A rural health service sends blood, vaccines and samples between clinics that are hard to reach by road. It needs an electric quadcopter with a payload box hung underneath. One nurse or driver must be able to take it from a van, open it out, load it and send it off, with no tools and no leads to plug. After landing, the box must come off on command or by hand. If power fails, it must stay on.

The aircraft works outdoors, in light rain and on rough ground. The service already owns chargers for 44.4 V lithium batteries. One failed battery must leave enough power to hover.

The maker is a small machine shop that assembles drones by hand. It can't laminate composites, and it can pay only for small, simple moulds.

| Need | Target or limit |
|---|---|
| Volume | 60 a year |
| Payload | 6.8 kg |
| Mass with batteries and empty box | 18.5 kg at most |
| Hover with full payload | 0.27 h (16 min), on 3.3 kW |
| Full lift at each rotor | 120 N |
| Goods that the box must take | 240 × 180 × 150 mm |
| Flying footprint, rotors turning | 2.0 × 1.8 m at most |
| Stowed in the van | 1.0 × 0.9 m, 0.85 m high at most |
| Landing | 1 m/s, on one end of the landing gear |
| Direct cost | €12,000 each |

The designer's answer:

**What the targets ask of the aircraft**

1. **Size for 28 kg, not 25.3 kg.** The targets add up to 18.5 + 6.8 = 25.3 kg. My sum of the pieces comes to about 21.2 kg empty, so I size for 28 kg. Each rotor then hovers at 28 × 9.81 / 4 = 69 N. Full lift is 480 N, or 1.75 times the weight. The load cases are:
   - 120 N up at each arm's end
   - the loaded box, about 7.8 kg, at 1.75 g: 134 N
   - a 1 m/s landing on one end of a skid.

**Large rotors that miss the batteries**

2. **Rotors 774 mm across.** Ideal hover power is 275 N × √(275 / (2 × 1.225 × 1.88 m²)) = 2.1 kW. At about 57 % overall efficiency that is 3.7 kW. Rotors of 600 mm would need 774 / 600 = 1.29 times as much. I buy 30.5-inch folding carbon blades in balanced pairs.

3. **Arms that start from two points.** If arms of the same length all left one centre, these blades would cut about 40 mm into the battery packs. Setting the origins 160 mm apart puts the motors on a 980 × 820 mm rectangle. Tips then pass the packs by about 20 mm and each other by 46 mm.

4. **Direct drive.** Hover takes at most 925 W / 293 rad/s = 3.2 N m per motor, against 3.4 N m rated. Full lift takes about 2.12 kW / 387 rad/s = 5.5 N m, against a 6 N m peak. Both margins are under a tenth and rest on the estimated efficiency, so the thrust stand must also show how hot the motors run. A reducer would add mass and wear for torque that isn't needed. Two 6901 bearings, 46 mm apart, carry each shaft.

**Arms that stow without unplugging**

5. **Fold down behind a screwed sleeve.** Fixed arms would be 1.1 m wide over the motor pods alone, too wide for the van. Removable arms would need plugs. Each arm folds 85° down, which leaves its pod about 65 mm above the ground. An M66 sleeve clamps the fold for flight. A 9 N m torque hinge holds the loose arm against about 6.5 N m of weight.

6. **Carbon tube, 60 × 1.5 mm.** Lift bends it by 120 N × 0.42 m = 50 N m, only 13 MPa away from the pin holes. Stiffness sets the size. The rotors turn at 41 to 65 Hz, and I estimate the arm's twist at 67 Hz. A 50 mm tube of the same wall has 57 % of the stiffness, which would pull that down toward 51 Hz, inside the running range.

**A stiff centre without laminated carbon**

7. **Two plates and six webs.** Two 3 mm plates of 7075 aluminium, 50 mm apart, clamp the arm roots. Webs of 6061 close them into a box. Carbon plates would be lighter, but this shop can't laminate and buying them in works against the price. The plates' mass stays open, as part of the miss below.

**Power that survives one pack**

8. **Two packs in parallel.** Each holds 12 cells, 44.4 V and 12 Ah. A single large pack would fail the one-fault rule. One pack alone can carry the hover: 3,700 / 44.4 = 83 A, under its 150 A fuse. The packs slide onto rails, where a sprung plunger catches them and a thumb screw is the second catch.

9. **Leads inside the arms.** Each speed controller sits in its motor pod, on a cover that spreads its heat. Two power leads and a signal pair run through the tube. They are tied inside the root, bend over a guide and slide through a smooth liner, so folding doesn't pull their plug. A coil in the tube gives the slack.

**A box that stays on without power**

10. **Quarter-turn pin.** An electromagnet or a servo-held jaw would need power or rely on its gears. Here a steel lug on the lid hangs on an 8 mm pin with two flats. The load passes through the pin's axis and puts no torque on the servo. A quarter turn lets the lug drop, and a lever behind the post does the same by hand.

11. **Hung from the plate.** Four 12 mm hangers with rubber isolators carry the latch. The box hangs 107 mm above the ground, and the four rubber feet under it 82 mm.

**Landing on one end**

12. **Two legs on skids.** The legs lean 20° and stand on skids 672 mm apart. I estimate 115 N m at a leg's socket in the worst landing. In the 40 × 1 mm carbon tube that gives 115,000 / 1,165 mm³ = 99 MPa. The cast socket's flange has ribs to its outer screws, at an estimated 135 MPa. A356 yields at about 165 MPa when hardened to T6, but at only about 85 MPa as cast. The model names no temper yet, so T6 must be specified. One casting serves both sides.

**How it is made at 60 a year**

- Hull, canopy, tray, pack shells and box are powder-printed PA12. They are large and would need costly moulds.
- Plates, webs and braces are laser-cut. The webs' edges are then faced and tapped.
- Motor pods (240 a year) and leg sockets (120) are investment castings in A356, machined on their seats, joint faces and holes.
- Arm roots, sleeves, bells and shafts are turned. Bearing seats are cut in one chucking so that they run true.
- Propeller hubs and caps are milled from 7075. They hold blades that pull with about 1.9 kN.
- The skid caps are the one rubber moulding: small, simple and four to an aircraft.
- Stators, magnet rings, speed controllers, battery cells, blades, tubes, camera and flight controller are bought.

**Order of assembly and service**

1. Fit webs, computer, hull halves, hangers and boards to the lower plate.
2. Build each arm complete with its motor. Push it in, pin it and plug in its leads.
3. Screw on the leg sockets and insert the legs.
4. Close the upper plate and fit the flight controller.
5. Fit the belly box, latch, cross member and braces.
6. Connect and fit the battery tray, then the camera and the canopy.
7. Fit the rotors, slide in the packs and hang on the box.

For service, a pack comes off by hand. A rotor comes off from above, and a speed controller comes out with its pod's cover.

**Check against the brief**

- **60 a year:** to be tested, as the shop's hours aren't counted yet. The printed, laser-cut and machined pieces need no mould.
- **Payload 6.8 kg:** met by calculation, with 1.75 times the weight in lift.
- **Mass 18.5 kg:** missed, at about 21.2 kg. The battery cells alone weigh 5.6 kg. Bought-in carbon plates would save only about 0.5 kg, and I don't expect cells of the same energy and current to shed the other 2.2 kg. So the whole aircraft must be lightened before release, or the buyer must say whether 21.2 kg, 3.7 kW and 14 min will do, each made slightly worse by the tubes and legs called for below. Until then, one person lifts it with the packs off, at under 16 kg; a nurse must try this from the van.
- **Hover 16 min on 3.3 kW:** missed. It takes about 3.7 kW, and 1,066 Wh × 0.8 / 3.7 kW gives 14 min. The mass target would only just cure both: at 25.3 kg it takes 3.7 × (25.3 / 28)^1.5 = 3.2 kW and lasts 16 min. That rests on the estimated 57 % efficiency, so a timed hover with full payload must confirm it.
- **120 N per rotor:** to be tested on a thrust stand; by calculation it takes 5.5 of the motor's 6 N m.
- **44.4 V, and hover on one battery:** met, at 83 A of a pack's 150 A. Whether the service's chargers fit the packs' plug must still be asked.
- **Goods 240 × 180 × 150 mm:** met; the opening is 266 × 204 mm and the tub about 185 mm deep.
- **Flying footprint:** met, 1.75 × 1.59 m.
- **Stowed size:** met, 0.82 × 0.78 m over the skids and 0.75 m high, with each rotor's blades folded back along its arm.
- **No tools or plugging to open out:** met; sleeves and pack screws turn by hand, and each pack's plug mates as it slides home.
- **Box release and hold without power:** met by the pin and the hand lever. Released on command, a bare tub would drop 107 mm to the ground. Four soft rubber feet, 25 mm high, shorten this fall to 107 − 25 = 82 mm and cushion it. That costs ground clearance, but leaves more than the 39 mm of fall that frees the lug from the post. The feet are set in from the tub's rear edge, which only just clears the ground when the hung tub swings open. A drop test with full payload must confirm their height and softness, and fragile goods should still be held and freed by hand.
- **Landing at 1 m/s:** to be tested, with sockets in T6, and on rough ground too, where the box's feet have 82 mm of clearance.
- **Light rain:** to be tested. A sill, gaskets, baffles and drains serve it.
- **€12,000:** not costed. All pieces, the shop's hours and the moulds for the castings' waxes and the skid caps must be priced before release. Printed shells, aluminium plates and the shared leg casting serve it.

Two vibration risks remain. The arms' twist lies only 3 % above the rotors' top speed, and I expect one mode of the landing gear near 44 Hz, inside the hover band. Thicker arm tubes and legs of a different stiffness, worked out on the whole airframe, must move both well clear of 41 to 65 Hz, at some cost in mass. A tap test on the first airframe must settle both.

The model below has neither the thicker tubes nor the other legs yet. It can't be released until both are in, and until mass, hover power and time are all met or the buyer has accepted the misses in them.

design.py (build123d, millimetres) builds the pieces and their assembly, and ends with product, the parts list, where each made piece names the folder of its shop programs. Its other words: bodies: what moves as one, the first standing still; joins: how the copies of a body hold; joints: a tree, each at 0 in the pose drawn; stops: copies that meet at the end of a range; followers: pushed along until they touch; cables: drawn only; order: each copy with the way it comes from, and how far; show: about six seconds of the product at work; bends: pressed aside as the other moves; carries: the load of its use; yearly: how many are made in a year; spec: the ratings, loads, sizes and flows of such a product; drives: what moves each axis; tools: tool points with their payload; balances: it walks, flies, swims or balances. Part 1 of 4:

FILE: design.py
"""Heavy-lift cargo quadcopter with folding arms, two battery packs and a case on a release latch."""

from functools import cache
from math import asin, cos, degrees, pi, radians, sin, sqrt, tan

from build123d import *


# ---------------------------------------------------------------- sizes
# Fuselage sizes count from the middle of the plane of the arms; the nose points to -y.
arm_height, arm_offset, arm_length = 588, 80, 580
arm_angles = (225, 135, 45, 315)  # rotors 1 to 4: front right, rear right, rear left, front left
spins = (1, -1, 1, -1)  # 1: anticlockwise from above
clear = {2: 2.4, 2.5: 2.9, 3: 3.4, 4: 4.5, 5: 5.5}  # clearance holes
pitches = {2: 0.4, 2.5: 0.45, 3: 0.5, 4: 0.7, 5: 0.8, 6: 1}
pilot_d, boss_d = 2.4, 9  # for thread-forming screws of 2.9
insert_d, insert_length = 5, 6  # heat-set inserts M4
bond = 0.2  # play of bonded seats, on the diameter

# Two plates and six webs close a box. The rotors turn 41 to 47 times a second in a hover and 65 at most; the arms ring above that: at 67 Hz in twist, and from 73 Hz otherwise.
plate_t, plate_gap = 3, 50
plate_in, plate_out = plate_gap / 2, plate_gap / 2 + plate_t
plate_waist = [(116, -66), (142, -40), (142, 40), (116, 66)]  # under the arm roots
lower_plan = [(62, -213), (62, -199), (46, -184), (46, -142), (68, -134), (114, -87), *plate_waist, (116, 92), (104, 104), (104, 143)]
upper_plan = [(48, -218), (77, -168), (79, -118), (104, -76), *plate_waist, (104, 80), (105, 156), (90, 156), (80, 143)]
web_t, web_bar, web_post, web_block, web_tap, web_node, web_corner = 8, 6, 4, (8, 12), 8, 21, 1
short_web, front_web, rear_web = (65, 1), (104, 2), (176, 4)  # span between the end screws, and bays
web_foot, web_turn, front_web_y, rear_web_y = (98, 71), 31.5, -131, 137  # the short webs start beside the roots; the front pair turns inward
hull_spots = [(56, -206), (108, -84), (110, 86), (72, 124)]
tray_spots, tail_spots = [(84, 71), (98, 149)], [(28, 239)]
canopy_spots = [(69, -162), (72, -134)]
lower_windows = [(0, -173, 60, 68), (0, -101, 60, 42)]  # x, y, width, length
upper_windows = [(0, -166.5, 112, 57), (0, -99, 60, 46), (0, -3, 26, 18), (46.5, 0, 31, 35)]
access_d = 7  # holes that let a driver reach the hull's and the computer's screws

# Arms: sizes along the arm count from where the two arms of one side cross
arm_d, arm_wall = 60, 1.5
root_d, root_land_d, root_waist_d, root_bore, root_hollow_d, root_hollow, head_bore = 64, 60, 49, 44, 56, (77, 131), 25
root_start, root_lands, root_land, root_shoulder, root_hole_y, root_pin_d = 34, (39, 65), 10, 73, 12, 3
fold_ring, fold_face, fold_pin_x, fold_pin_z, fold_range = 120, 154, 140, -20, 85
hinge_shaft, hinge_body, hinge_journal, hinge_knurl = (8, 11), 12, (13, 8), 0.05  # the fold's torque hinge: diameters and lengths
tongue_w, tongue_r, tail_length, tail_t, mouth_r, mouth_floor, cheek_r = 18, 9, 34, 9, 27, -10, 12
stop_lever, stop_pin_d, stop_pin_length, buffer_d = 32, 6, 55, 10
lead_d, bundle_y, bundle_z, guide_start, tie_x, tie_size = 5.4, 14, 2, 134, 125, (3.6, 1)  # the arm's leads pass the fold beside the tail
knuckle_flange, knuckle_spigot, knuckle_bore, tube_pin_x, tube_pin_d = 6, 50, 40, 196, 4
sleeve_d, sleeve_start, sleeve_end, sleeve_travel = 70, fold_ring, 168, 36
sleeve_thread, sleeve_pitch, thread_length, wiper_x, wiper_cord = 66, 1.5, 9, 164, 1.5
tube_start = fold_face + knuckle_flange

# Motor pod, motor and rotor: heights count from the arm's axis
pod_d, pod_wall, pod_top, pod_bottom, pod_deck, pod_cover_t = 125, 1.6, 33, -33, 3, 1.2
socket_d, socket_mouth, socket_floor, socket_back, socket_way, socket_corner = 64.5, 95, 56, 53, 54, 23
pod_screw_x, pod_boss_z, socket_lead_in = 80, -36.5, 0.5
pod_rib_r, pod_rib_d, pod_rib_angles = 58.5, 6.4, (0, 115, -115)
motor_pcd, motor_spigot_d, window_r, window_w, window_arc = 50, 34, 42, 14, 44  # four M4 on a 50 circle
base_d, base_t, base_pad_d, base_pad_top, tower_d, tower_top = 104, 1.5, 58, 40, 30, 84
bearing_bore, bearing_d, bearing_w, lower_bearing_z = 12, 24, 6, 32  # 6901
stator_d, stator_z, stator_h, stator_slots, magnet_count = 100, 59, 10, 36, 42
ring_d, ring_z, ring_h, air_gap = 109, 58, 12, 0.5
bell_d, bell_bottom, bell_top, bell_crown, neck_d, neck_top = 112, 37.5, 78, 81, 58, 103
bell_hollow_d, bell_hollow_top, bell_boss_d, vent_r, vent_w, vent_arc, vent_count = 54, 97, 20, 36, 4, 34, 6
bell_line, line_depth, neck_ring, edge_break = (74, 74.9), 0.5, (88, 91), 0.2  # the line round the skirt and the ring on the neck, from and to; their edges are broken
bell_groove, shaft_bore = (6, 3.5), (8, 52)  # width and depth of the groove under the bell's top; diameter and depth of the shaft's hollow
spring_t, shaft_head_d, shaft_head_h, bell_nose_d, wide_washer = 0.5, 16, 3, 15.5, (15, 5.3, 1.2)
hub_d, hub_t, hub_pcd, hub_pocket_d, hub_pocket, pillar_w, pillar_in, pillar_y = 62, 8, 32, 8, 4.4, 19.4, 17, 23.5  # four M4 on a 32 circle
cap_d, cap_t, cap_dish_d, cap_dish, cap_sink_d, pillar_tap = 78, 4.5, 30, 0.8, 9, 10
cap_pocket_d, cap_pocket, cap_pocket_spots = 16, 3.2, [(18, 22.5), (18, -22.5)]
pivot_x, pivot_d, pivot_head_d, pivot_head_h, blade_root_d, blade_root_t, washer_d, washer_t = 24, 6, 10, 1.5, 28, 8.4, 28, 0.5
pivot_shoulder, pivot_thread, bush_d, disc_spring, blade_play = 15, 5, 10, (18, 6.2, 0.6), 0.05  # the spring is 1 high when free
pillar_h, spring_seat_d, spring_seat = blade_root_t + 2 * washer_t + blade_play, disc_spring[0] + 0.5, disc_spring[2] - blade_play
pivot_seat = pivot_shoulder - pillar_h - cap_t + pivot_head_h  # how deep the shoulder stands in the hub
blade_z, cap_z = neck_top + hub_t + washer_t + blade_root_t / 2, neck_top + hub_t + pillar_h
esc_size, esc_holes, pad_t = (64, 46, 14), [(26, 17), (-26, -17)], 0.5
# Blade sections: distance from the pivot, width ahead, width behind, height of the chord at the pivot's line, pitch angle, thickness, share of aerofoil.
# The blade's mass lies in the plane of its eye, so that its pull adds nothing to the flapping moment.
blade_rows = [(28, 13.5, 13.5, 0, 0, 7.4, 0), (35, 14.5, 15.5, 0, 1.5, 7.2, 0.1), (47, 24, 30, -0.5, 7, 6.4, 0.6), (66, 37, 48, -1.5, 12, 5.6, 1),
              (88, 44, 54, -2.5, 14, 5.2, 1), (135, 37, 47, -2.5, 13.5, 5, 1), (190, 29, 38, -2.5, 12, 4.6, 1), (245, 21, 29, -2.5, 10, 3.9, 1), (298, 14, 20, -2.5, 8.5, 3, 1),
              (338, 9, 12, -2.5, 7.5, 2.2, 1), (355, 6, 8, -2.5, 7, 1.8, 1), (363, 2.5, 3.5, -2.5, 7, 1.4, 1)]
blade_edge, blade_camber = 0.9, 0.05

# Hull and canopy
hull_plan = [(54, -250), (67, -242), (141, -108), (161, 58), (138, 112), (138, 215), (118, 245)]
shell_t, hull_top, hull_chine, hull_bottom, hull_tuck, rim_w = 2, 36, -22, -37, 12, 6
flank_seam_z, flank_seam_end = -12, -118
nose_y, canopy_rear, tail_y = hull_plan[0][1], 17, hull_plan[-1][1]
fairing_end, gasket_t, gasket_gap = fold_ring - 2, 1.5, 1
# Canopy sections: y, then half width and height of the spine, of its bevel, of the hollow of the shoulder and of the rim
canopy_rows = [(-252, 52, 41.5, 65, 41, 68, 40.6, 72, 40.4), (-150, 60, 72, 85, 65, 99, 50, 120, 41), (-108, 63, 80, 87, 72, 108, 52, 143, 41.5), (19, 75, 125, 96, 112, 122, 76, 159, 58)]
visor_plan, visor_t = [(35, 13), (25, 64)], 4
gutter_x, gutter_y, gutter_w, gutter_depth, outlet_z = 107, canopy_rear - 14, 8, 5, 106
inlet_shares, inlet_size, inlet_z, baffle_gap, front_drain = (0.84, 0.91), (38, 6), 10, 4, (95, -152)
light_d, light_z, light_board_size, light_board_y, light_hole_x = 22, 8, (48, 26), -240, 19
button_d, button_z, ranger_y = 16, 4, 170
camera_w, camera_y, camera_z, camera_face, camera_h, cheek_w, lens_d = 74, -199, -63, 26, 42, 8, 32
camera_spots, camera_flange_t, small_insert = [(43, -214), (43, -180)], 2, (4, 4)  # screwed from below into inserts M3
camera_way_y, camera_way_d, belly_way_y = -152, 14, -98  # cable holes in the floor
belly_w, belly_front, belly_bottom, belly_spots = 208, -140, -110, [(90, -126), (78, -14)]

# Battery packs, about their own middle line
pack_x, pack_plan, pack_corner = 98, [(57.5, 22), (57.5, 110), (54, 183), (35, 202)], 19
deck_top, sill_x, sill_t, sill_top, sill_screw = 38, 148.5, 1.6, 50, (14, 50)
pack_bottom, pack_seam, pack_top, pack_round, strap_w, strap_t, clasp_z = deck_top, 125, 158, 16, 31, 2.5, 117
strap_bead, clasp_w, clasp_length, clasp_rise = (2, 1), 23, 27, 1.8
pack_front, pack_rear = pack_plan[0][1], pack_plan[-1][1]
runner_x, runner_z, runner_y, rail_end, rail_play = 28, 31, (78, 190), 206, 0.3
tab_w, tab_t, catch_y, catch_x, ferrule_d, ferrule_h = 40, 4, 214, 11, 6.4, 6  # the pack's tab has its plunger on one side and its captive screw on the other
plunger_d, plunger_h, plunger_pin_d, plunger_reach, plunger_play = 10, 16, 5, 5, 0.6
stack_size, stack_y, cell_pad_t, cushion_size = (93, 144, 104), 105, 1, (60, 36, 10)  # twelve cells of 112 cm3 and 44.4 Wh each
lid_pad_size, corner_pad_size, corner_pad_y = (60, 36, 12), (46, 16, 7), 164
plug_size, plug_z, plug_nose, plug_flange, plug_screw_x, plug_float = (34, 14), 50, 18, (52, 18, 2), 21.5, 0.8
fuse_y, fuse_pitch, fuse_tab, holder_h, holder_tap, manager_size, manager_z, key_size, key_z = 188, 30, 0.8, 7, 6, (64, 84, 9), 100, (30, 14, 1), 84

# Landing gear
leg_d, leg_lean, skid_d, skid_x, skid_toe, skid_front, skid_rear, gear_wall = 40, 20, 35, 336, 4, 435, 355, 1
foot_d, foot_length, foot_dome, foot_grip = 46, 78, 14, 74
foot_flutes, foot_flute = 8, (8, 19)  # inside the cap: width, and radius that they reach
skid_z = foot_d / 2
leg_span = (arm_height - plate_out - skid_z) / cos(radians(leg_lean))  # skid's axis to the lower plate
leg_top_x = skid_x - leg_span * sin(radians(leg_lean))
leg_socket_d, leg_cuff_d, leg_step, leg_socket_length, leg_seat, leg_flange_t = 44, 43.2, 150, 192, 72, 4
leg_flange_plan = [(92, 42), (113, 61), (121, 61), (141, 41)]
leg_rib_plan = [(38, 12), (38, -4), (31, -11), (20, -36)]  # ribs ahead of and behind the leg, hollowed beside the screws: from its axis, and along it
ear_plan, ear_t, slit_w = [(176, -150), (158, -150), (147, -161), (147, -179), (159, -184), (164, -202), (172, -209), (184, -205)], 11.5, 1.5
gusset_plan, gusset_t = [(106, -29), (106, -121), (113, -121), (123, -104), (133, -86), (138, -60), (130, -29)], 3.5
slit_r, slit_out, slit_up = 50, 66, 52  # left by the slitting saw
pinch_spots, brace_spots, brace_w, bar_t, bar_z, bar_h, bar_break = [(154, -168), (171, -198)], [(115, -101), (138, -159)], 13, 4, -159, 18, 0.4
tee_d, tee_length, tee_socket_d, tee_height, tee_bead = 42, 140, 46, 56, 6
tee_floor, tee_spigot_top, tee_spigot_bore, tee_pin_d, tee_pin_y, tee_pin_z = 26, 106, 27, 5, (-21, 24), 42
leg_length = round(leg_span - leg_socket_length + leg_seat - tee_floor, 1)

# Cargo post and latch: heights count from the underside of the payload plate
cargo_y, cargo_z, hanger_pitch, payload_t = -70, -125, 100, 3  # four M5 on a 100 square
isolator_d, isolator_h, isolator_waist, hanger_d, hanger_pin_d, isolator_washer = 22, 4, 12, 12, 8, (20, 5.3, 1.5)
hanger_length = -cargo_z - payload_t - isolator_h - plate_out
post_size, post_r, post_h, collar_h, collar_out, post_spots = (74, 94), 10, 70, 25, 5, [(30, 39), (30, -39)]
block_w, block_t, block_head, stem_w, block_h, block_hole_x = 56, 18, 12, 26, 58, 20
latch_z, latch_d, latch_flats, latch_slot_w, latch_slot_top = -40, 8, 4.4, 6.6, -22.5
latch_tip, latch_shoulder, horn_y, horn_d, horn_pcd, cam_flat, latch_tap = -24, 11.5, 14, 22, 16, 2.8, 8
servo_y, servo_size, servo_tab_y, servo_holes, servo_hole_x, servo_tap = 18, (20, 25, 40), 23, (-54, -6), 5, 8  # standard servo, holes on 48 x 10
switch_size, switch_holes, switch_hole_z, switch_stroke, seat_switch_x = (12.8, 5.8, 6.6), (-3.25, 3.25), 5.5, 1.1, 6.5
socket_roof, socket_play, socket_flare, funnel_flare, case_lift = -64, 0.8, 25, 30, 0.8  # the flares, in degrees, are too steep to bind on
lever_d, lever_length, lever_w, lever_t, lever_seat = 13, 33, 8, 4.5, 7  # behind the post

# Case: heights count from the lid's lower edge
case_z, lid_size, tub_step, tub_depth, case_t = -293, (282, 220), 3, 184, 2
lid_edge, lid_crest, lid_shoulder, tub_heel, case_round = 39, 50, 24, 28, 17
band_x, band_w, band_face, panel_z, shoe_z, groove_y, groove_w = 98, 24, 117, (-92, -37), -131, 70, (2.4, 5)
plinth_size, plinth_z, lid_pad_z, lid_screw_x, neck_size, neck_r = (132, 62), 56, 44, 56, (58, 44), 8
neck_z, lug_eye_z = cargo_z + socket_roof - case_lift - case_z, cargo_z + latch_z - case_z
lug_w, lug_t, lug_shank, lug_tip, lug_taper, backing_size, backing_t = 24, 5, 17, 9, 1.5, (200, 54), 2
hinge_y, hinge_r, hinge_pin_d, rim_z, seal_t, seal_z = 3.5 - band_face, 3.5, 3, 4, 5, 7.6
hook_length, hook_r, hook_t, hook_z, hook_y, hook_swing = 34, 8, 2.5, 15, lid_size[1] / 2 + 0.5, 30
stud_d, stud_play, hook_catch, hook_flank, hook_nose, tub_press = 5, 0.25, 0.9, 25, 13, 0.25  # the stud's pocket is 0.9 deep; the tub shuts a quarter of a degree further to pass it
hook_x = band_x - band_w / 2 - hook_r - hook_length * sin(radians(hook_swing))
case_foot, case_foot_y = (20, 25), 70  # diameter and height; set in, so that the feet clear the ground when the hung tub swings open

# Boards and avionics
board_t, pdb_t, standoff_h = 1.6, 2, 8
board_z = standoff_h - plate_out
pdb_size, pdb_holes, switch_row_y, gap_pad_size = (100, 104), [(44, -46), (44, 46)], 27, (44, 18, 6)  # the board squeezes its pads against the plate
converter_size, converter_y, converter_holes = (112, 50), -87, [(51, -20), (51, 20)]
computer_size, computer_y, computer_holes = (90, 56, 24), -172, [(38, -21), (38, 21)]
pilot_y, pilot_tray_size, pilot_tray_t, damper_spots = -64, (96, 96), plate_t, [(41, -40), (41, 40)]
damper_h, damper_d, damper_neck, damper_wall = 12, 14, 6.5, 0.8
xt90_size, xt90_x, xt90_y, xt90_pin_x, xt90_pitch, xt90_grip = (28, 21, 10), 52, 28, 28, 10.9, 0.02
terminal_x, terminal_y, terminal_size, lug_barrel_x, lead_lug_t = 41, 8.5, (13, 13, 9), 13, 1.5  # plus ahead, minus behind
terminal_pins, terminal_pin_d, terminal_press = (2.54, 2.54, 5, 5), 1.45, 0.01
backup_size, backup_spot = (18, 36, 10), (70, -70)
pdb_plugs = {"converter": (0, -46), "backup": (17, -46), "remote": (-16, -46), "stop": (0, 46)}
converter_plugs, light_lead = {"supply": (-1, 18), "5 V": (14, -18.5), "computer": (-34, -19.5), "light": (-24, -19.5), "servo": (-5, -19.5)}, (-10, -8)
gnss_d, gnss_h, gnss_spot = 48, 14, (25, -205)  # both in the nose, 0.2 m from the packs and their leads


# ---------------------------------------------------------------- helpers
def both(spots):
    """The spots and their mirror images across the middle line."""
    return [(side * x, *rest) for x, *rest in spots for side in ((1, -1) if x else (1,))]


def mirrored(half):
    """A closed outline from its right half."""
    return [*half, *[(-x, y) for x, y in reversed(half)]]


def around(radius, angles):
    return [(radius * cos(radians(a)), radius * sin(radians(a))) for a in angles]


def on_circle(diameter):
    """Four holes, at 45 degrees."""
    return around(diameter / 2, range(45, 360, 90))


def outline(points, grow=0.0, radius=0.0):
    """A face through the points, grown or shrunk, with rounded corners."""
    area = sum(a[0] * b[1] - a[1] * b[0] for a, b in zip(points, [*points[1:], points[0]]))
    with BuildSketch() as face:
        Polygon(*(points if area > 0 else points[::-1]), align=None)
        if grow:
            offset(amount=grow, kind=Kind.INTERSECTION)
        if radius:
            fillet(face.vertices(), radius)
    return face.sketch


def turned(outer, inner=(), axis=Axis.Z):
    """A body of revolution from its outside and its bore, each a list of (radius, place along the axis)."""
    points = [*outer, *reversed(inner or [(0, outer[0][1]), (0, outer[-1][1])])]
    points = [p for k, p in enumerate(points) if p != points[k - 1]]
    with BuildPart() as body:
        with BuildSketch(Plane.XZ if axis == Axis.Z else Plane.XY):
            add(outline(points if axis == Axis.Z else [(along, r) for r, along in points]))
        revolve(axis=axis)
    return body.part


def block(x, y, z):
    """A box between two values on each axis."""
    return Solid.make_box(x[1] - x[0], y[1] - y[0], z[1] - z[0], Plane((x[0], y[0], z[0])))


def rod(d, start, end):
    start, end = Vector(start), Vector(end)
    return Solid.make_cylinder(d / 2, (end - start).length, Plane(start, z_dir=end - start))


def posts(d, spots, z0, z1):
    return [rod(d, (x, y, z0), (x, y, z1)) for x, y in spots]


def drilled(d, tap, depth, at, way):
    """A blind tapped hole: the thread at its major diameter, the core hole beyond it and the drill's point."""
    core, end = (d - pitches[d]) / 2, tap + depth
    return Plane(at, z_dir=way).location * turned([(d / 2, 0), (d / 2, tap), (core, tap), (core, end), (0, end + core * tan(radians(31)))], [(0, 0)])


def side_of(angle):
    return 1 if cos(radians(angle)) > 0 else -1


arm_frames = [Pos(side_of(a) * arm_offset, 0, 0) * Rot(0, 0, a) for a in arm_angles]
root_holes = [(x, side * root_hole_y) for x in root_lands for side in (1, -1)]
root_spots = [tuple((frame * Pos(*hole)).position)[:2] for frame in arm_frames for hole in root_holes]
root_pin_spots = [tuple((frame * Pos(x, 0)).position)[:2] for frame in arm_frames for x in root_lands]
hanger_spots = both([(hanger_pitch / 2, hanger_pitch / 2), (hanger_pitch / 2, -hanger_pitch / 2)])
shifted = lambda spots, y: [(a, b + y) for a, b in spots]
board_spots = both(pdb_holes) + shifted(both(converter_holes), converter_y)


# ---------------------------------------------------------------- centre frame
def web_nodes(span, bays):
    """Where a web's diagonals end: (place along it, 1 at the upper plate or -1 at the lower)."""
    return [(span * (k / bays - 0.5), (-1) ** abs(k - bays // 2)) for k in range(bays + 1)]


def web_feet(span, bays):
    """Its screws: one at each node, and one at the other end of each post."""
    nodes = web_nodes(span, bays)
    return nodes + [(x, -level) for x, level in (nodes[0], nodes[-1])]


def web_frame(start, angle, span):
    """A web stands upright on the line that leaves start at this angle."""
    return Pos(*start) * Rot(0, 0, angle) * Pos(span / 2, web_t / 2, 0) * Rot(90, 0, 0)


short_frames = [web_frame((side * web_foot[0], end * web_foot[1]), 90 if end > 0 else -90 - side * web_turn, short_web[0]) for end in (-1, 1) for side in (1, -1)]
front_frame, rear_frame = (web_frame((-span / 2, y), 0, span) for (span, _), y in ((front_web, front_web_y), (rear_web, rear_web_y)))
webs = [*[(frame, short_web) for frame in short_frames], (front_frame, front_web), (rear_frame, rear_web)]
upper_web_spots, lower_web_spots = ([tuple((frame * Pos(x, 0, web_t / 2)).position)[:2] for frame, web in webs for x, level in web_feet(*web) if level == plate] for plate in (1, -1))


def web_blank(span, bays, stock=0.0):
    """Two posts, the diagonals between them and a block for each screw; stock lies on the blocks' ends."""
    nodes, (w, h) = [Vector(x, level * web_node) for x, level in web_nodes(span, bays)], web_block
    with BuildPart() as web:
        with BuildSketch():
            for a, b in zip(nodes, nodes[1:]):
                SlotCenterPoint((a + b) / 2, a, web_bar)
            with GridLocations(span, 0, 2, 1):
                Rectangle(web_post, 2 * web_node)
            with Locations(*[(x, level * (plate_in + (stock - h) / 2)) for x, level in web_feet(span, bays)]):
                Rectangle(w, h + stock)
            for amount in (web_corner, -web_corner):  # rounds the inside corners
                offset(amount=amount)
        extrude(amount=web_t)
    return web.part


def shear_web(span, bays):
    with BuildPart() as web:
        add(web_blank(span, bays))
        add([drilled(4, web_tap, 2, (x, level * plate_in, web_t / 2), (0, -level, 0)) for x, level in web_feet(span, bays)], mode=Mode.SUBTRACT)
    return web.part


def make_short_web():
    return shear_web(*short_web)


def make_front_web():
    return shear_web(*front_web)


def make_rear_web():
    return shear_web(*rear_web)


def frame_plate(plan, windows, holes):
    with BuildPart() as plate:
        with BuildSketch():
            add(outline(mirrored(plan), radius=5))
            for x, y, w, l in both(windows):
                with Locations((x, y)):
                    RectangleRounded(w, l, 6, mode=Mode.SUBTRACT)
            for d, spots in holes:
                with Locations(*spots):
                    Circle(d / 2, mode=Mode.SUBTRACT)
        extrude(amount=plate_t)
    return plate.part


def make_lower_plate():
    return frame_plate(lower_plan, lower_windows, [(clear[4], root_spots + lower_web_spots), (clear[3], both(hull_spots) + shifted(both(computer_holes), computer_y)), (4.2, board_spots),
                                                   (clear[5], shifted(hanger_spots, cargo_y)), (root_pin_d, root_pin_spots)])


def make_upper_plate():
    return frame_plate(upper_plan, upper_windows, [(clear[4], root_spots + upper_web_spots), (5.4, both(canopy_spots + tray_spots)), (damper_neck, shifted(both(damper_spots), pilot_y)),
                                                   (access_d, both(hull_spots[-1:]))])


def make_controller_tray():
    with BuildPart() as tray:
        with BuildSketch():
            RectangleRounded(*pilot_tray_size, 7)
            with Locations((34, 0), (-34, 0)):
                RectangleRounded(20, 62, 5, mode=Mode.SUBTRACT)
            RectangleRounded(28, 72, 5, mode=Mode.SUBTRACT)
            with Locations(*both(damper_spots)):
                Circle(damper_neck / 2, mode=Mode.SUBTRACT)
        extrude(amount=pilot_tray_t)
    return tray.part


# ---------------------------------------------------------------- arms
waist_from, waist_to = root_lands[0] + root_land / 2, root_lands[1] - root_land / 2
root_outer = [(root_land_d / 2 - 0.5, root_start), (root_land_d / 2, root_start + 0.5), (root_land_d / 2, waist_from), (root_waist_d / 2, waist_from), (root_waist_d / 2, waist_to),
              (root_land_d / 2, waist_to), (root_land_d / 2, root_shoulder), (root_d / 2, root_shoulder), (root_d / 2, fold_ring), (sleeve_thread / 2, fold_ring + 1),
              (sleeve_thread / 2, fold_ring + thread_length), (root_d / 2, fold_ring + thread_length + 1), (root_d / 2, fold_face - 1), (root_d / 2 - 1, fold_face)]
root_inner = [(root_bore / 2 + 1, root_start), (root_bore / 2, root_start + 1), (root_bore / 2, root_hollow[0]), (root_hollow_d / 2, root_hollow[0]), (root_hollow_d / 2, root_hollow[1]),
              (head_bore / 2, root_hollow[1]), (head_bore / 2, fold_face)]
fork_floor = fold_pin_x - tongue_r - 0.5
stop_pin_x, _, stop_pin_z = (Pos(fold_pin_x, 0, fold_pin_z) * Rot(0, fold_range, 0) * Pos(-stop_lever, 0, (tail_t + buffer_d) / 2)).position  # where the folded arm's tail meets the buffer


def root_mouth(grow=0.0):
    """The room in the root's head, above the cheeks of the fork."""
    with BuildSketch() as face:
        Circle(mouth_r + grow)
        split(bisect_by=Plane.XZ.offset(grow - mouth_floor), keep=Keep.BOTTOM)
        fillet(face.vertices().group_by(Axis.Y)[0], 6 + grow)
    return face.sketch


def make_arm_root():
    """Lies between the plates, set by two pins; its outer end has the sleeve's thread M66 x 1.5, the fork of the fold and the holes of the stop pin."""
    across = lambda d, x, z, y0, y1: rod(d, (x, y0, z), (x, y1, z))
    with BuildPart() as root:
        add(turned(root_outer, root_inner, Axis.X))
        for z in ((plate_in, root_d), (-root_d, -plate_in)):
            add(block((root_start, root_shoulder), (-root_d, root_d), z), mode=Mode.SUBTRACT)
        with BuildSketch(Plane.YZ.offset(fork_floor)):
            add(root_mouth())
            Rectangle(tongue_w, root_d, align=(Align.CENTER, Align.MAX))
        extrude(amount=fold_face - fork_floor, mode=Mode.SUBTRACT)
        with BuildSketch(Plane.XZ):  # the cheeks are rounded, so that the knuckle's flange swings under them
            with Locations((fold_face - cheek_r, fold_pin_z)):
                Rectangle(2 * cheek_r, cheek_r - 1, align=(Align.MIN, Align.MAX))
                Circle(cheek_r, mode=Mode.SUBTRACT)
        extrude(amount=root_d, both=True, mode=Mode.SUBTRACT)
        add(posts(4, root_holes, -root_d, root_d) + posts(root_pin_d, [(x, 0) for x in root_lands], -root_d, 0), mode=Mode.SUBTRACT)
        add([across(hinge_journal[0], fold_pin_x, fold_pin_z, 0, root_d), across(hinge_shaft[0], fold_pin_x, fold_pin_z, -root_d, 0),
             across(stop_pin_d, stop_pin_x, stop_pin_z, -root_d, root_d)], mode=Mode.SUBTRACT)
    return root.part


spigot_r, knuckle_end, tail_tip = (arm_d - 2 * arm_wall - bond) / 2, tube_start + knuckle_spigot, fold_pin_x - tail_length - tail_t / 2
knuckle_outer = [(root_d / 2, tail_tip), (root_d / 2, tube_start - 0.3), (root_d / 2 - 0.3, tube_start), (spigot_r, tube_start), (spigot_r, knuckle_end - 0.5), (spigot_r - 0.5, knuckle_end)]
knuckle_inner = [(0, tail_tip), (0, fold_face - 0.5), (knuckle_bore / 2, fold_face - 0.5), (knuckle_bore / 2, fold_face + 4), (spigot_r - 1.6, tube_start + 2), (spigot_r - 1.6, knuckle_end)]
tongue_play, tail_fillet = 0.2, 5


def make_arm_knuckle():
    """Bonded and pinned into the tube. Its tail swings up inside the root, and stops the folded arm on a rubber buffer 32 mm from the hinge."""
    with BuildPart() as knuckle:
        add(turned(knuckle_outer, knuckle_inner, Axis.X))
        with BuildPart(mode=Mode.INTERSECT):
            with BuildSketch(Plane.XZ) as side:
                SlotCenterPoint((fold_face, fold_pin_z), (fold_pin_x, fold_pin_z), 2 * tongue_r)
                SlotCenterPoint((fold_pin_x, fold_pin_z), (fold_pin_x - tail_length, fold_pin_z), tail_t)
                fillet(side.vertices().filter_by(lambda v: fork_floor < v.X < fold_pin_x - 1 and abs(v.Y - fold_pin_z) > 1), tail_fillet)
                with Locations((fold_pin_x, fold_pin_z)):
                    Circle(hinge_body / 2, mode=Mode.SUBTRACT)
            extrude(amount=(tongue_w - tongue_play) / 2, both=True)
            add(block((fold_face, knuckle_end), (-root_d, root_d), (-root_d, root_d)))
        add(posts(tube_pin_d, [(tube_pin_x, 0)], -root_d, 0), mode=Mode.SUBTRACT)
    return knuckle.part


hinge_core_d, hinge_grip, fork_y = 6, 0.02, tongue_w / 2


def make_fold_hinge_body():
    """Knurled into the tongue; its plain end runs in the fork's cheek, and its spring clips grip the shaft."""
    r, journal = (hinge_body + hinge_knurl) / 2, hinge_journal[0] / 2 - 0.03
    with BuildPart() as body:
        add(turned([(r - 0.5, tongue_play - fork_y), (r, 0.5 + tongue_play - fork_y), (r, fork_y - tongue_play / 2), (journal, fork_y - tongue_play / 2), (journal, fork_y + hinge_journal[1])]))
        add(posts(hinge_core_d - hinge_grip, [(0, 0)], -fork_y, fork_y), mode=Mode.SUBTRACT)
    return body.part


def make_fold_hinge_shaft():
    """Knurled into the other cheek."""
    r, end = (hinge_shaft[0] + hinge_knurl) / 2, -fork_y - hinge_shaft[1]
    with BuildPart() as shaft:
        add(turned([(r - 0.5, end), (r, end + 0.5), (r, tongue_play - fork_y), (hinge_core_d / 2, tongue_play - fork_y), (hinge_core_d / 2, fork_y - 1)]))
    return shaft.part


def bundle_face(grow=0.0):
    """What the tie takes in: the two power leads, one over the other, the signal pair and the guide's finger."""
    with BuildSketch() as face:
        with Locations((bundle_y + 2, bundle_z)):
            RectangleRounded(lead_d + 4 + 2 * grow, 2 * lead_d + 2 * grow, lead_d / 2 + grow)
    return face.sketch


def make_lead_guide():
    """The leads are tied to its finger, so that folding pulls nothing on their plug, and bend over its saddle, clear of the tail and of the faces of the fold."""
    end, near, far, room = fold_face - 0.5, bundle_y - 3.4, bundle_y + 3.8, lead_d + 0.5
    with BuildPart() as guide:
        with BuildSketch(Plane.YZ.offset(guide_start)):
            add(root_mouth(-bond))
            split(bisect_by=Plane.YZ.offset(fork_y + 0.3), keep=Keep.TOP)
        extrude(amount=end - guide_start)
        with BuildSketch(Plane.XZ.offset(-near)):
            with Locations(((guide_start + end) / 2, bundle_z + room)):
                Rectangle(end - guide_start, 3 * room, align=(Align.CENTER, Align.MAX))
            with Locations(((guide_start + end) / 2, bundle_z - room)):
                RectangleRounded(end - guide_start, 2 * room, room - 1, align=(Align.CENTER, Align.MAX), mode=Mode.SUBTRACT)
        extrude(amount=near - far, mode=Mode.SUBTRACT)
        for grow, length in ((0, guide_start - tie_x + 3), (1, 1)):  # the finger, and a bead that keeps the tie on it
            with BuildSketch(Plane.YZ.offset(tie_x - 3)):
                add(bundle_face(grow))
                split(bisect_by=Plane.YZ.offset(far), keep=Keep.TOP)
            extrude(amount=length)
        add(rod(stop_pin_d + 0.3, (stop_pin_x, 0, stop_pin_z), (stop_pin_x, root_d, stop_pin_z)), mode=Mode.SUBTRACT)
    return guide.part


def make_lead_tie():
    w, t = tie_size
    with BuildPart() as tie:
        with BuildSketch(Plane.YZ.offset(tie_x)):
            add(bundle_face(t))
            with Locations((bundle_y + 2, bundle_z + lead_d + 2)):
                Rectangle(5, 4)
            add(bundle_face(), mode=Mode.SUBTRACT)
        extrude(amount=w / 2, both=True)
    return tie.part


def make_knuckle_liner():
    """A smooth ring, through which the leads slide as the arm folds."""
    r = (knuckle_bore - bond) / 2
    with BuildPart() as liner:
        add(make_ring(2 * r, 2 * r - 4, 5))
        fillet(liner.edges().filter_by(GeomType.CIRCLE).filter_by(lambda e: e.radius < r - 1), 1.8)
    return liner.part


sleeve_bore_r, sleeve_lip_r, wiper_r, wiper_w = root_d / 2 + 0.2, (arm_d + 0.3) / 2, arm_d / 2 + 1.25, 2
sleeve_relief = (sleeve_start + thread_length + 1, sleeve_start + thread_length + 7)
sleeve_outer = [(sleeve_d / 2 - 0.6, sleeve_start), (sleeve_d / 2, sleeve_start + 0.6), (sleeve_d / 2, sleeve_end - 1.5), (sleeve_d / 2 - 1.5, sleeve_end)]
sleeve_inner = [(sleeve_thread / 2 + 0.2, sleeve_start), (sleeve_thread / 2, sleeve_start + 0.2), (sleeve_thread / 2, sleeve_relief[0]), (sleeve_thread / 2 + 0.2, sleeve_relief[0]),
                (sleeve_thread / 2 + 0.2, sleeve_relief[1]), (sleeve_bore_r, sleeve_relief[1]), (sleeve_bore_r, tube_start), (sleeve_lip_r, tube_start),
                (sleeve_lip_r, wiper_x - wiper_w / 2), (wiper_r, wiper_x - wiper_w / 2), (wiper_r, wiper_x + wiper_w / 2), (sleeve_lip_r, wiper_x + wiper_w / 2), (sleeve_lip_r, sleeve_end)]


def make_lock_sleeve():
    """Screwed onto the root, its lip draws the knuckle's flange home and clamps the faces of the fold.
    The O-ring in the lip grips the tube: it keeps the sleeve from shaking loose, and holds it where it is parked."""
    with BuildPart() as sleeve:
        add(turned(sleeve_outer, sleeve_inner, Axis.X))
    return sleeve.part


def tube(d, wall, length):
    with BuildPart() as body:
        with BuildSketch():
            Circle(d / 2)
            Circle(d / 2 - wall, mode=Mode.SUBTRACT)
        extrude(amount=length)
    return body.part


arm_tube_length = arm_length - socket_floor - tube_start


def make_arm_tube():
    """Its two holes lie in one line, and set the motor upright: one is pinned to the knuckle, the other takes the pod's screw."""
    with BuildPart() as arm:
        add(tube(arm_d, arm_wall, arm_tube_length))
        add([rod(tube_pin_d, (0, 0, x - tube_start), (arm_d, 0, x - tube_start)) for x in (tube_pin_x, arm_length - pod_screw_x)], mode=Mode.SUBTRACT)
    return arm.part


# ---------------------------------------------------------------- motor pods and motors
def air_windows():
    """Four arcs, alike in the pod's deck and the motor's base, for cooling air and the phase leads."""
    with BuildSketch() as windows:
        for a in range(0, 360, 90):
            SlotArc(Edge.make_circle(window_r, start_angle=a - window_arc / 2, end_angle=a + window_arc / 2), window_w)
    return windows.sketch


def pod_casting(stock=0.0):
    """The pod without its drilled holes; stock lies on the faces that are machined."""
    r, top, bottom = pod_d / 2, pod_top + stock, pod_bottom - stock
    with BuildPart() as pod:
        add(turned([(r, bottom), (r, pod_top - 2), (r - 2 - stock, top)]))
        with BuildSketch(Plane.YZ.offset(-socket_back + 8)):
            RectangleRounded(socket_d, socket_d - 0.4, socket_corner)
        extrude(amount=-17)
        with BuildSketch(Plane.YZ.offset(-socket_back - 9)):
            RectangleRounded(socket_d, socket_d - 0.4, socket_corner)
        with BuildSketch(Plane.YZ.offset(-pod_screw_x + 4)):
            RectangleRounded(socket_d - 2, socket_d - 2, socket_d / 2 - 2)
        loft()
        add(turned([(socket_d / 2 - 0.8, -socket_mouth), (socket_d / 2, -socket_mouth + 0.8), (socket_d / 2, -r - 2)], axis=Axis.X))
        add(rod(10, (-pod_screw_x, 0, pod_boss_z), (-pod_screw_x, 0, 0)))
        with BuildPart(mode=Mode.SUBTRACT) as room:
            with BuildSketch(Plane.XY.offset(bottom)) as plan:
                Circle(r - pod_wall)
                with Locations((-socket_back - r / 2, 0)):
                    Rectangle(r, pod_d, mode=Mode.SUBTRACT)
                for a in pod_rib_angles:
                    with PolarLocations(pod_rib_r + 5, 1, a):
                        SlotCenterToCenter(10, pod_rib_d, mode=Mode.SUBTRACT)
                fillet(plan.vertices().filter_by(lambda v: abs(sqrt(v.X**2 + v.Y**2) - r + pod_wall) < 0.01), 1.5)
            extrude(amount=pod_top - pod_deck - bottom)
            fillet(room.faces().sort_by(Axis.Z)[-1].edges(), 0.8)
        with BuildSketch(Plane.XY.offset(pod_top - pod_deck)):
            add(air_windows())
            Circle(motor_spigot_d / 2 - stock)
        extrude(amount=pod_deck + stock, mode=Mode.SUBTRACT)
        add(pod_bore(stock), mode=Mode.SUBTRACT)
    return pod.part


def pod_bore(stock=0.0, beyond=0.0):
    seat = (arm_d + bond) / 2 - stock
    mouth = [(seat, -socket_mouth - beyond)] if stock else [(seat + socket_lead_in, -socket_mouth), (seat, socket_lead_in - socket_mouth)]
    return turned([*mouth, (seat, -socket_floor - stock), (socket_way / 2, -socket_floor - stock), (socket_way / 2, -socket_back)], axis=Axis.X)


def make_motor_pod():
    with BuildPart() as pod:
        add(pod_casting())
        add(posts(clear[4], on_circle(motor_pcd), 0, pod_top), mode=Mode.SUBTRACT)
        add(rod(4, (-pod_screw_x, 0, pod_boss_z), (-pod_screw_x, 0, 0)), mode=Mode.SUBTRACT)
        add([drilled(3, 8, 2, (x, y, pod_bottom), (0, 0, 1)) for x, y in around(pod_rib_r, pod_rib_angles)], mode=Mode.SUBTRACT)
    return pod.part


def make_pod_cover():
    """Heat spreader of the controller, with slots for air and drainage."""
    with BuildPart() as cover:
        with BuildSketch():
            Circle(pod_d / 2)
            with Locations(*around(pod_rib_r, pod_rib_angles), *esc_holes):
                Circle(clear[3] / 2, mode=Mode.SUBTRACT)
            for y, length in both([(30, 76), (38, 62), (46, 42)]):
                with Locations((0, y)):
                    SlotOverall(length, 4, mode=Mode.SUBTRACT)
        extrude(amount=pod_cover_t)
    return cover.part


base_foot, upper_bearing_z = pod_top - 2.5, tower_top - bearing_w
base_outer = [(motor_spigot_d / 2 - 0.5, base_foot), (motor_spigot_d / 2 - 0.04, base_foot + 0.5), (motor_spigot_d / 2 - 0.04, pod_top), (base_d / 2, pod_top), (base_d / 2, pod_top + base_t),
              (base_pad_d / 2 + 2, pod_top + base_t), (base_pad_d / 2, base_pad_top), (tower_d / 2 + 1, base_pad_top), (tower_d / 2 + 1, stator_z),
              (tower_d / 2 - 0.03, stator_z), (tower_d / 2 - 0.03, stator_z + stator_h), (tower_d / 2 - 1, stator_z + stator_h + 1), (tower_d / 2 - 1, tower_top)]
bearing_seat_r, land_r = bearing_d / 2 - 0.005, bearing_d / 2 - 1  # M7
base_inner = [(bearing_seat_r + 0.4, base_foot), (bearing_seat_r, base_foot + 0.4), (bearing_seat_r, lower_bearing_z + bearing_w), (land_r, lower_bearing_z + bearing_w),
              (land_r, upper_bearing_z), (bearing_seat_r, upper_bearing_z), (bearing_seat_r, tower_top - 0.4), (bearing_seat_r + 0.4, tower_top)]


def make_motor_base():
    with BuildPart() as base:
        add(turned(base_outer, base_inner))
        with BuildSketch(Plane.XY.offset(pod_top)):
            add(air_windows())
            with Locations(*on_circle(motor_pcd)):
                Circle(2)
        extrude(amount=base_pad_top - pod_top, mode=Mode.SUBTRACT)
    return base.part


shaft_d, shaft_seat_d = bearing_bore - 0.01, 12.5  # g5 in the bearings, which slide so that the wave washer can load them; the journal passes freely through the bell, the seat is tight
bell_boss_z, bell_roof, bell_seat_d = tower_top + spring_t, bell_top - 0.3, shaft_seat_d - 0.03
line_r, neck_ring_r, bell_flange_r = bell_d / 2 - line_depth, neck_d / 2 + 1, hub_d / 2 - 0.5
bell_outer = [(bell_d / 2 - 0.3, bell_bottom), (bell_d / 2, bell_bottom + 0.3), (bell_d / 2, bell_line[0]), (line_r, bell_line[0]), (line_r, bell_line[1]), (bell_d / 2, bell_line[1]),
              (bell_d / 2, bell_top - 1), (bell_d / 2 - 2, bell_top + 1), (neck_d / 2 + 2, bell_crown - 1.4), (neck_d / 2, bell_crown + 1), (neck_d / 2, neck_ring[0]), (neck_ring_r, neck_ring[0]),
              (neck_ring_r, neck_ring[1]), (neck_d / 2, neck_ring[1]), (neck_d / 2, bell_hollow_top), (bell_flange_r, bell_hollow_top), (bell_flange_r, neck_top)]
bell_corners = [(r, z) for r, heights in ((bell_d / 2, bell_line), (neck_ring_r, neck_ring), (bell_flange_r, (bell_hollow_top, neck_top))) for z in heights]
bell_inner = [(ring_d / 2 + 0.5, bell_bottom), (ring_d / 2 + 0.5, ring_z - 1), (ring_d / 2, ring_z), (ring_d / 2, ring_z + ring_h), (ring_d / 2 - 0.6, ring_z + ring_h),
              (ring_d / 2 - 0.6, bell_roof - 1), (ring_d / 2 - 1.6, bell_roof), (bell_hollow_d / 2, bell_roof),
              (bell_hollow_d / 2, bell_boss_z), (bell_seat_d / 2, bell_boss_z), (bell_seat_d / 2, neck_top - 0.3), (bell_seat_d / 2 + 0.3, neck_top)]


def bell_vents():
    with BuildSketch() as vents:
        for k in range(vent_count):
            SlotArc(Edge.make_circle(vent_r, start_angle=k * 360 / vent_count - vent_arc / 2, end_angle=k * 360 / vent_count + vent_arc / 2), vent_w)
    return vents.sketch


def make_motor_bell():
    """Balanced with its shaft and magnets to G6.3, by putty in the corner above the magnets."""
    with BuildPart() as bell:
        add(turned(bell_outer, bell_inner))
        chamfer(bell.edges().filter_by(GeomType.CIRCLE).filter_by(lambda e: (round(e.radius, 2), round(e.arc_center.Z, 2)) in bell_corners), edge_break)
        for d, z in ((bell_nose_d, bell_boss_z + 1), (bell_boss_d, bell_hollow_top)):
            with BuildSketch(Plane.XY.offset(bell_boss_z)):
                Circle(bell_hollow_d / 2)
                Circle(d / 2, mode=Mode.SUBTRACT)
            extrude(amount=z - bell_boss_z, mode=Mode.SUBTRACT)
        with Locations((0, 0, bell_hollow_top)):
            add(make_ring(bell_hollow_d, bell_hollow_d - 2 * bell_groove[0], bell_groove[1]), mode=Mode.SUBTRACT)
        with BuildSketch(Plane.XY.offset(bell_roof)):
            add(bell_vents())
        extrude(amount=bell_crown - bell_roof, mode=Mode.SUBTRACT)
        add(posts(4, on_circle(hub_pcd), bell_hollow_top, neck_top), mode=Mode.SUBTRACT)
    return bell.part


shaft_top = neck_top + shaft_head_h
shaft_outer = [(shaft_d / 2 - 0.5, lower_bearing_z), (shaft_d / 2, lower_bearing_z + 0.5), (shaft_d / 2, bell_boss_z), (shaft_seat_d / 2, bell_boss_z + 1), (shaft_seat_d / 2, neck_top),
               (shaft_head_d / 2 - 0.02, neck_top), (shaft_head_d / 2 - 0.02, shaft_top - 0.5), (shaft_head_d / 2 - 0.5, shaft_top)]
shaft_tap = 12


def make_motor_shaft():
    """Its head takes the lift off the bell and centres the propeller hub."""
    with BuildPart() as shaft:
        add(turned(shaft_outer))
        add(drilled(5, shaft_tap, 3, (0, 0, lower_bearing_z), (0, 0, 1)), mode=Mode.SUBTRACT)
        (d, depth), point = shaft_bore, shaft_bore[0] / 2 * tan(radians(20))
        add(turned([(0, shaft_top - depth - point), (d / 2, shaft_top - depth), (d / 2, shaft_top)]), mode=Mode.SUBTRACT)
    return shaft.part


@cache
def make_ring(outside, bore, height):
    """Washers, spacers and bearing rings."""
    with BuildPart() as ring:
        with BuildSketch():
            Circle(outside / 2)
            Circle(bore / 2, mode=Mode.SUBTRACT)
        extrude(amount=height)
    return ring.part


spacer_length = upper_bearing_z - lower_bearing_z - bearing_w - 0.1  # short, so that the wave washer loads the balls
spacer_r, spacer_bore_r, spacer_collar = 7.5, bearing_bore / 2 + 0.1, (18, 22)  # the collar keeps it in the middle of the tower until the shaft is in
spacer_outer = [(spacer_r, 0), (spacer_r, spacer_collar[0]), (land_r - 0.3, spacer_collar[0]), (land_r - 0.3, spacer_collar[1]), (spacer_r, spacer_collar[1]), (spacer_r, spacer_length)]
spacer_inner = [(spacer_bore_r, 0), (spacer_bore_r, spacer_length)]


def make_bearing_spacer():
    with BuildPart() as spacer:
        add(turned(spacer_outer, spacer_inner))
    return spacer.part


def make_stator():
    """Laminated core on its aluminium spider."""
    with BuildPart() as stator:
        with BuildSketch():
            Circle(stator_d / 2)
            with PolarLocations(0, stator_slots, 180 / stator_slots):
                Polygon((37, -1.4), (48.3, -2.4), (48.6, -1), (51, -1), (51, 1), (48.6, 1), (48.3, 2.4), (37, 1.4), align=None, mode=Mode.SUBTRACT)
            with PolarLocations(26, 6):
                Circle(7.5, mode=Mode.SUBTRACT)
            Circle(tower_d / 2, mode=Mode.SUBTRACT)
        extrude(amount=stator_h)
    return stator.part


def make_winding():
    """A coil on each tooth, and the ring of their links underneath."""
    with BuildPart() as winding:
        with Locations((0, 0, stator_h / 2)), PolarLocations(43, stator_slots):
            Box(9, 6.2, stator_h + 7)
            Box(9, 3.9, stator_h, mode=Mode.SUBTRACT)
        with Locations((0, 0, -5)):
            add(make_ring(92, 80, 2))
    return winding.part

def make_magnet_ring():
    with BuildPart() as ring:
        with BuildSketch():
            Circle((ring_d - 0.06) / 2)
            Circle(stator_d / 2 + air_gap + 2.2, mode=Mode.SUBTRACT)
            with PolarLocations(stator_d / 2 + air_gap + 1.25, magnet_count):
                Rectangle(2.5, 6.2)
        extrude(amount=ring_h)
    return ring.part


def make_esc():
    with BuildPart() as esc:
        with BuildSketch():
            RectangleRounded(*esc_size[:2], 4)
        extrude(amount=esc_size[2])
        add([rod(12, (-26, y, esc_size[2] + 4), (0, y, esc_size[2] + 4)) for y in (-15, 15)])  # bus capacitors
        add(posts(3, esc_holes, 0, 6), mode=Mode.SUBTRACT)
    return esc.part


def make_thermal_pad():
    with BuildPart() as pad:
        with BuildSketch():
            RectangleRounded(*esc_size[:2], 4)
            with Locations(*esc_holes):
                Circle(2, mode=Mode.SUBTRACT)
        extrude(amount=pad_t)
    return pad.part


# ---------------------------------------------------------------- rotors
def hub_outline():
    with BuildSketch() as face:
        Circle(hub_d / 2)
        SlotCenterToCenter(2 * pivot_x, blade_root_d)
        fillet(face.vertices().filter_by(lambda v: abs(sqrt(v.X**2 + v.Y**2) - hub_d / 2) < 0.01 and abs(v.Y) > 1 and abs(abs(v.X) - pivot_x) > 0.01), 6)
    return face.sketch


def make_propeller_hub():
    """The two pillars carry the cap and stop the folded blades. The pivots' shoulders stand in close seats, so that their threads carry no shear."""
    with BuildPart() as hub:
        with BuildSketch():
            add(hub_outline())
        extrude(amount=hub_t)
        with BuildSketch(Plane.XY.offset(hub_t)):
            Circle(hub_d / 2)
            Rectangle(pillar_w, hub_d, mode=Mode.INTERSECT)
            Rectangle(hub_d, 2 * pillar_in, mode=Mode.SUBTRACT)
        extrude(amount=pillar_h)
        with Locations(*[(x, y, hub_t) for x, y in on_circle(hub_pcd)]):
            CounterBoreHole(clear[4] / 2, hub_pocket_d / 2, hub_pocket, hub_t)
        add(posts(shaft_head_d, [(0, 0)], 0, hub_t) + posts(5, both([(pivot_x, 0)]), 0, hub_t), mode=Mode.SUBTRACT)
        add(posts(pivot_d, both([(pivot_x, 0)]), hub_t - pivot_seat, hub_t), mode=Mode.SUBTRACT)
        add([drilled(4, pillar_tap, 2, (0, y, hub_t + pillar_h), (0, 0, -1)) for y in (pillar_y, -pillar_y)], mode=Mode.SUBTRACT)
    return hub.part


cap_outer = [(cap_d / 2 - 1, 0), (cap_d / 2, 1), (cap_d / 2, cap_t - 1), (cap_d / 2 - 1, cap_t)]


def make_hub_cap():
    """Held down by the pillars' screws and the pivots' heads. Each blade's eye lies between two thrust washers, picked for 0.05 of play, so that hub and cap take its
    flapping moment over the eye's whole width and the bush only its pull. The disc spring lies sunk in the cap, and gives nothing but friction."""
    with BuildPart() as cap:
        add(turned(cap_outer))
        add(posts(cap_dish_d, [(0, 0)], cap_t - cap_dish, cap_t), mode=Mode.SUBTRACT)
        add(posts(cap_pocket_d, both(cap_pocket_spots), 0, cap_pocket) + posts(spring_seat_d, both([(pivot_x, 0)]), 0, spring_seat), mode=Mode.SUBTRACT)
        with Locations(*both([(pivot_x, 0, cap_t)])):
            CounterBoreHole(pivot_d / 2 + 0.05, pivot_head_d / 2 + 0.5, pivot_head_h)
        with Locations((0, pillar_y, cap_t), (0, -pillar_y, cap_t)):
            CounterSinkHole(clear[4] / 2, cap_sink_d / 2, counter_sink_angle=90)
    return cap.part


def blade_line(row, hand, share):
    """The point (y, z) of a section's camber line at a share of the chord, from the leading edge."""
    _, ahead, behind, height, angle, _, foil = row
    y = ahead - share * (ahead + behind)
    return Vector(hand * y, height + y * tan(radians(angle)) + 4 * blade_camber * foil * (ahead + behind) * share * (1 - share))


def blade_section(row, hand):
    thick, foil = row[5:]
    shares = [(1 - cos(k * pi / 10)) / 2 for k in range(11)]
    depth = lambda s: blade_edge + (thick - blade_edge) * ((1 - foil) * sqrt(1 - (2 * s - 1) ** 4) + foil * 2.6 * sqrt(s) * (1 - s))
    upper, lower = ([blade_line(row, hand, s) + Vector(0, way * depth(s) / 2) for s in shares] for way in (1, -1))
    with BuildSketch(Plane.YZ.offset(row[0])) as section:
        with BuildLine():
            Spline(*upper)
            Line(upper[-1], lower[-1])
            Spline(*lower[::-1])
            Line(lower[0], upper[0])
        make_face()
    return section.sketch.face()


@cache
def blade(hand):
    """Carbon-epoxy on a foam core, solid at the neck and round the bushed eye, which bears 1.9 kN at full speed."""
    r, h = blade_root_d / 2, blade_root_t / 2
    with BuildPart() as body:
        loft([blade_section(row, hand) for row in blade_rows])
        extrude(blade_section(blade_rows[0], hand), blade_rows[0][0], dir=(-1, 0, 0))
        add(turned([(r - 0.2, -h), (r, -0.8), (r, 0.8), (r - 0.2, h)]))
        Hole(bush_d / 2 + 0.03)
    return body.part


def make_propeller_blade_ccw():
    return blade(1)


def make_propeller_blade_cw():
    return blade(-1)


# ---------------------------------------------------------------- hull and canopy
def hull_face(grow=0.0):
    return outline(mirrored(hull_plan), grow, 5 + max(grow, -3))


def hull_body(inset):
    with BuildPart() as body:
        with BuildSketch(Plane.XY.offset(hull_bottom + inset)):
            add(outline(mirrored(hull_plan), -hull_tuck - inset / 2, 5 - inset))
        with BuildSketch(Plane.XY.offset(hull_chine + inset / 2)):
            add(hull_face(-inset))
        loft(ruled=True)
        with BuildSketch(Plane.XY.offset(hull_chine + inset / 2)):
            add(hull_face(-inset))
        extrude(amount=hull_top - inset - hull_chine - inset / 2)
    return body.part


@cache
def hull():
    """The tub of the fuselage, with a fairing round each arm root and an opening for each leg."""
    floor = hull_bottom + shell_t
    with BuildPart() as tub:
        add(hull_body(0))
        with Locations(*arm_frames):
            add(turned([(sleeve_d / 2, 56), (sleeve_d / 2, fairing_end - 1), (sleeve_d / 2 - 1, fairing_end)], axis=Axis.X))
        add(hull_body(shell_t), mode=Mode.SUBTRACT)
        with BuildSketch(Plane.XY.offset(hull_top)):
            add(hull_face(-rim_w))
        extrude(amount=-2 * shell_t, mode=Mode.SUBTRACT)
        with Locations(*arm_frames):
            add(rod(root_d + 1, (56, 0, 0), (fold_ring, 0, 0)), mode=Mode.SUBTRACT)
        with BuildSketch(Plane.XY.offset(hull_bottom)):
            for side in (1, -1):
                add(outline([(side * x, y) for x, y in [*leg_flange_plan, (170, 14), (170, -14), *[(x, -y) for x, y in leg_flange_plan[::-1]]]], 1))
        extrude(amount=-plate_out + 0.5 - hull_bottom, mode=Mode.SUBTRACT)
        add(posts(boss_d, both(hull_spots), floor - 1, -plate_out))
        add(posts(pilot_d, both(hull_spots), floor - 1, -plate_out), mode=Mode.SUBTRACT)
    return tub.part


def make_front_hull():
    floor = hull_bottom + shell_t
    (x0, y0), (x1, y1) = hull_plan[1:3]
    with BuildPart() as front:
        add(hull())
        split(bisect_by=Plane.XZ.offset(0.1), keep=Keep.TOP)
        # seams along the front flanks
        with BuildSketch(Plane.XY.offset(flank_seam_z)):
            with Locations(*both([((x0 + x1) / 2, (y0 + flank_seam_end) / 2)])):
                Rectangle(x1 - x0, flank_seam_end - y0)
            add(hull_face(-0.7), mode=Mode.SUBTRACT)
        extrude(amount=-1.2, mode=Mode.SUBTRACT)
        # nose light
        add(rod(light_d + bond, (0, nose_y, light_z), (0, nose_y + shell_t, light_z)), mode=Mode.SUBTRACT)
        for x in (light_hole_x, -light_hole_x):
            add(rod(7, (x, nose_y + 1, light_z), (x, light_board_y, light_z)))
            add(rod(pilot_d, (x, nose_y + 1.2, light_z), (x, light_board_y, light_z)), mode=Mode.SUBTRACT)
        # air inlets ahead of the front arms; a baffle behind them turns the rain down to the drains
        for side in (1, -1):
            flank = lambda share: Plane((side * (x0 + share * (x1 - x0)), y0 + share * (y1 - y0), inlet_z), x_dir=(side * (x1 - x0), y1 - y0, 0), z_dir=(side * (y0 - y1), x1 - x0, 0))
            low, high = sorted((side * (inlet_z - hull_top + 1), side * (inlet_size[0] / 2 + 7)))
            with Locations(flank(inlet_shares[0])):
                add([block((-6, 19), (low, high), (shell_t + baffle_gap, shell_t + baffle_gap + 1.4)), block((-6, -4.6), (low, high), (1, shell_t + baffle_gap + 1))])
            for share in inlet_shares:
                with BuildSketch(flank(share)):
                    RectangleRounded(*inlet_size[::-1], 2)
                extrude(amount=shell_t + 1, both=True, mode=Mode.SUBTRACT)
        add(posts(8, both(camera_spots), floor - 1, floor + 5))
        add(posts(boss_d, both(belly_spots), floor - 1, -plate_out - 1))
        for d, spots, top in ((pilot_d, both(belly_spots), -plate_out - 2), (small_insert[0], both(camera_spots), floor + 3.5), (hanger_d + 2, shifted(hanger_spots, cargo_y), floor),
                              (access_d, shifted(both(computer_holes), computer_y), floor), (clear[3], both([front_drain]), floor),
                              (22, [(0, belly_way_y)], floor), (camera_way_d, [(0, camera_way_y)], floor)):
            add(posts(d, spots, hull_bottom, top), mode=Mode.SUBTRACT)
    return front.part


def runner_way(side, *sections):
    """An L-shaped runner under a pack, or its slot, through sections (y, how much it is grown there)."""
    shape = [(runner_x - 5, runner_z), (runner_x + 3, runner_z), (runner_x + 3, pack_bottom + shell_t), (runner_x, pack_bottom + shell_t), (runner_x, runner_z + 3), (runner_x - 5, runner_z + 3)]
    with BuildPart() as runner:
        for y, grow in sections:
            with BuildSketch(Plane.XZ.offset(-y)):
                add(outline([(side * x, z) for x, z in shape], grow))
        loft(ruled=True)
    return runner.part
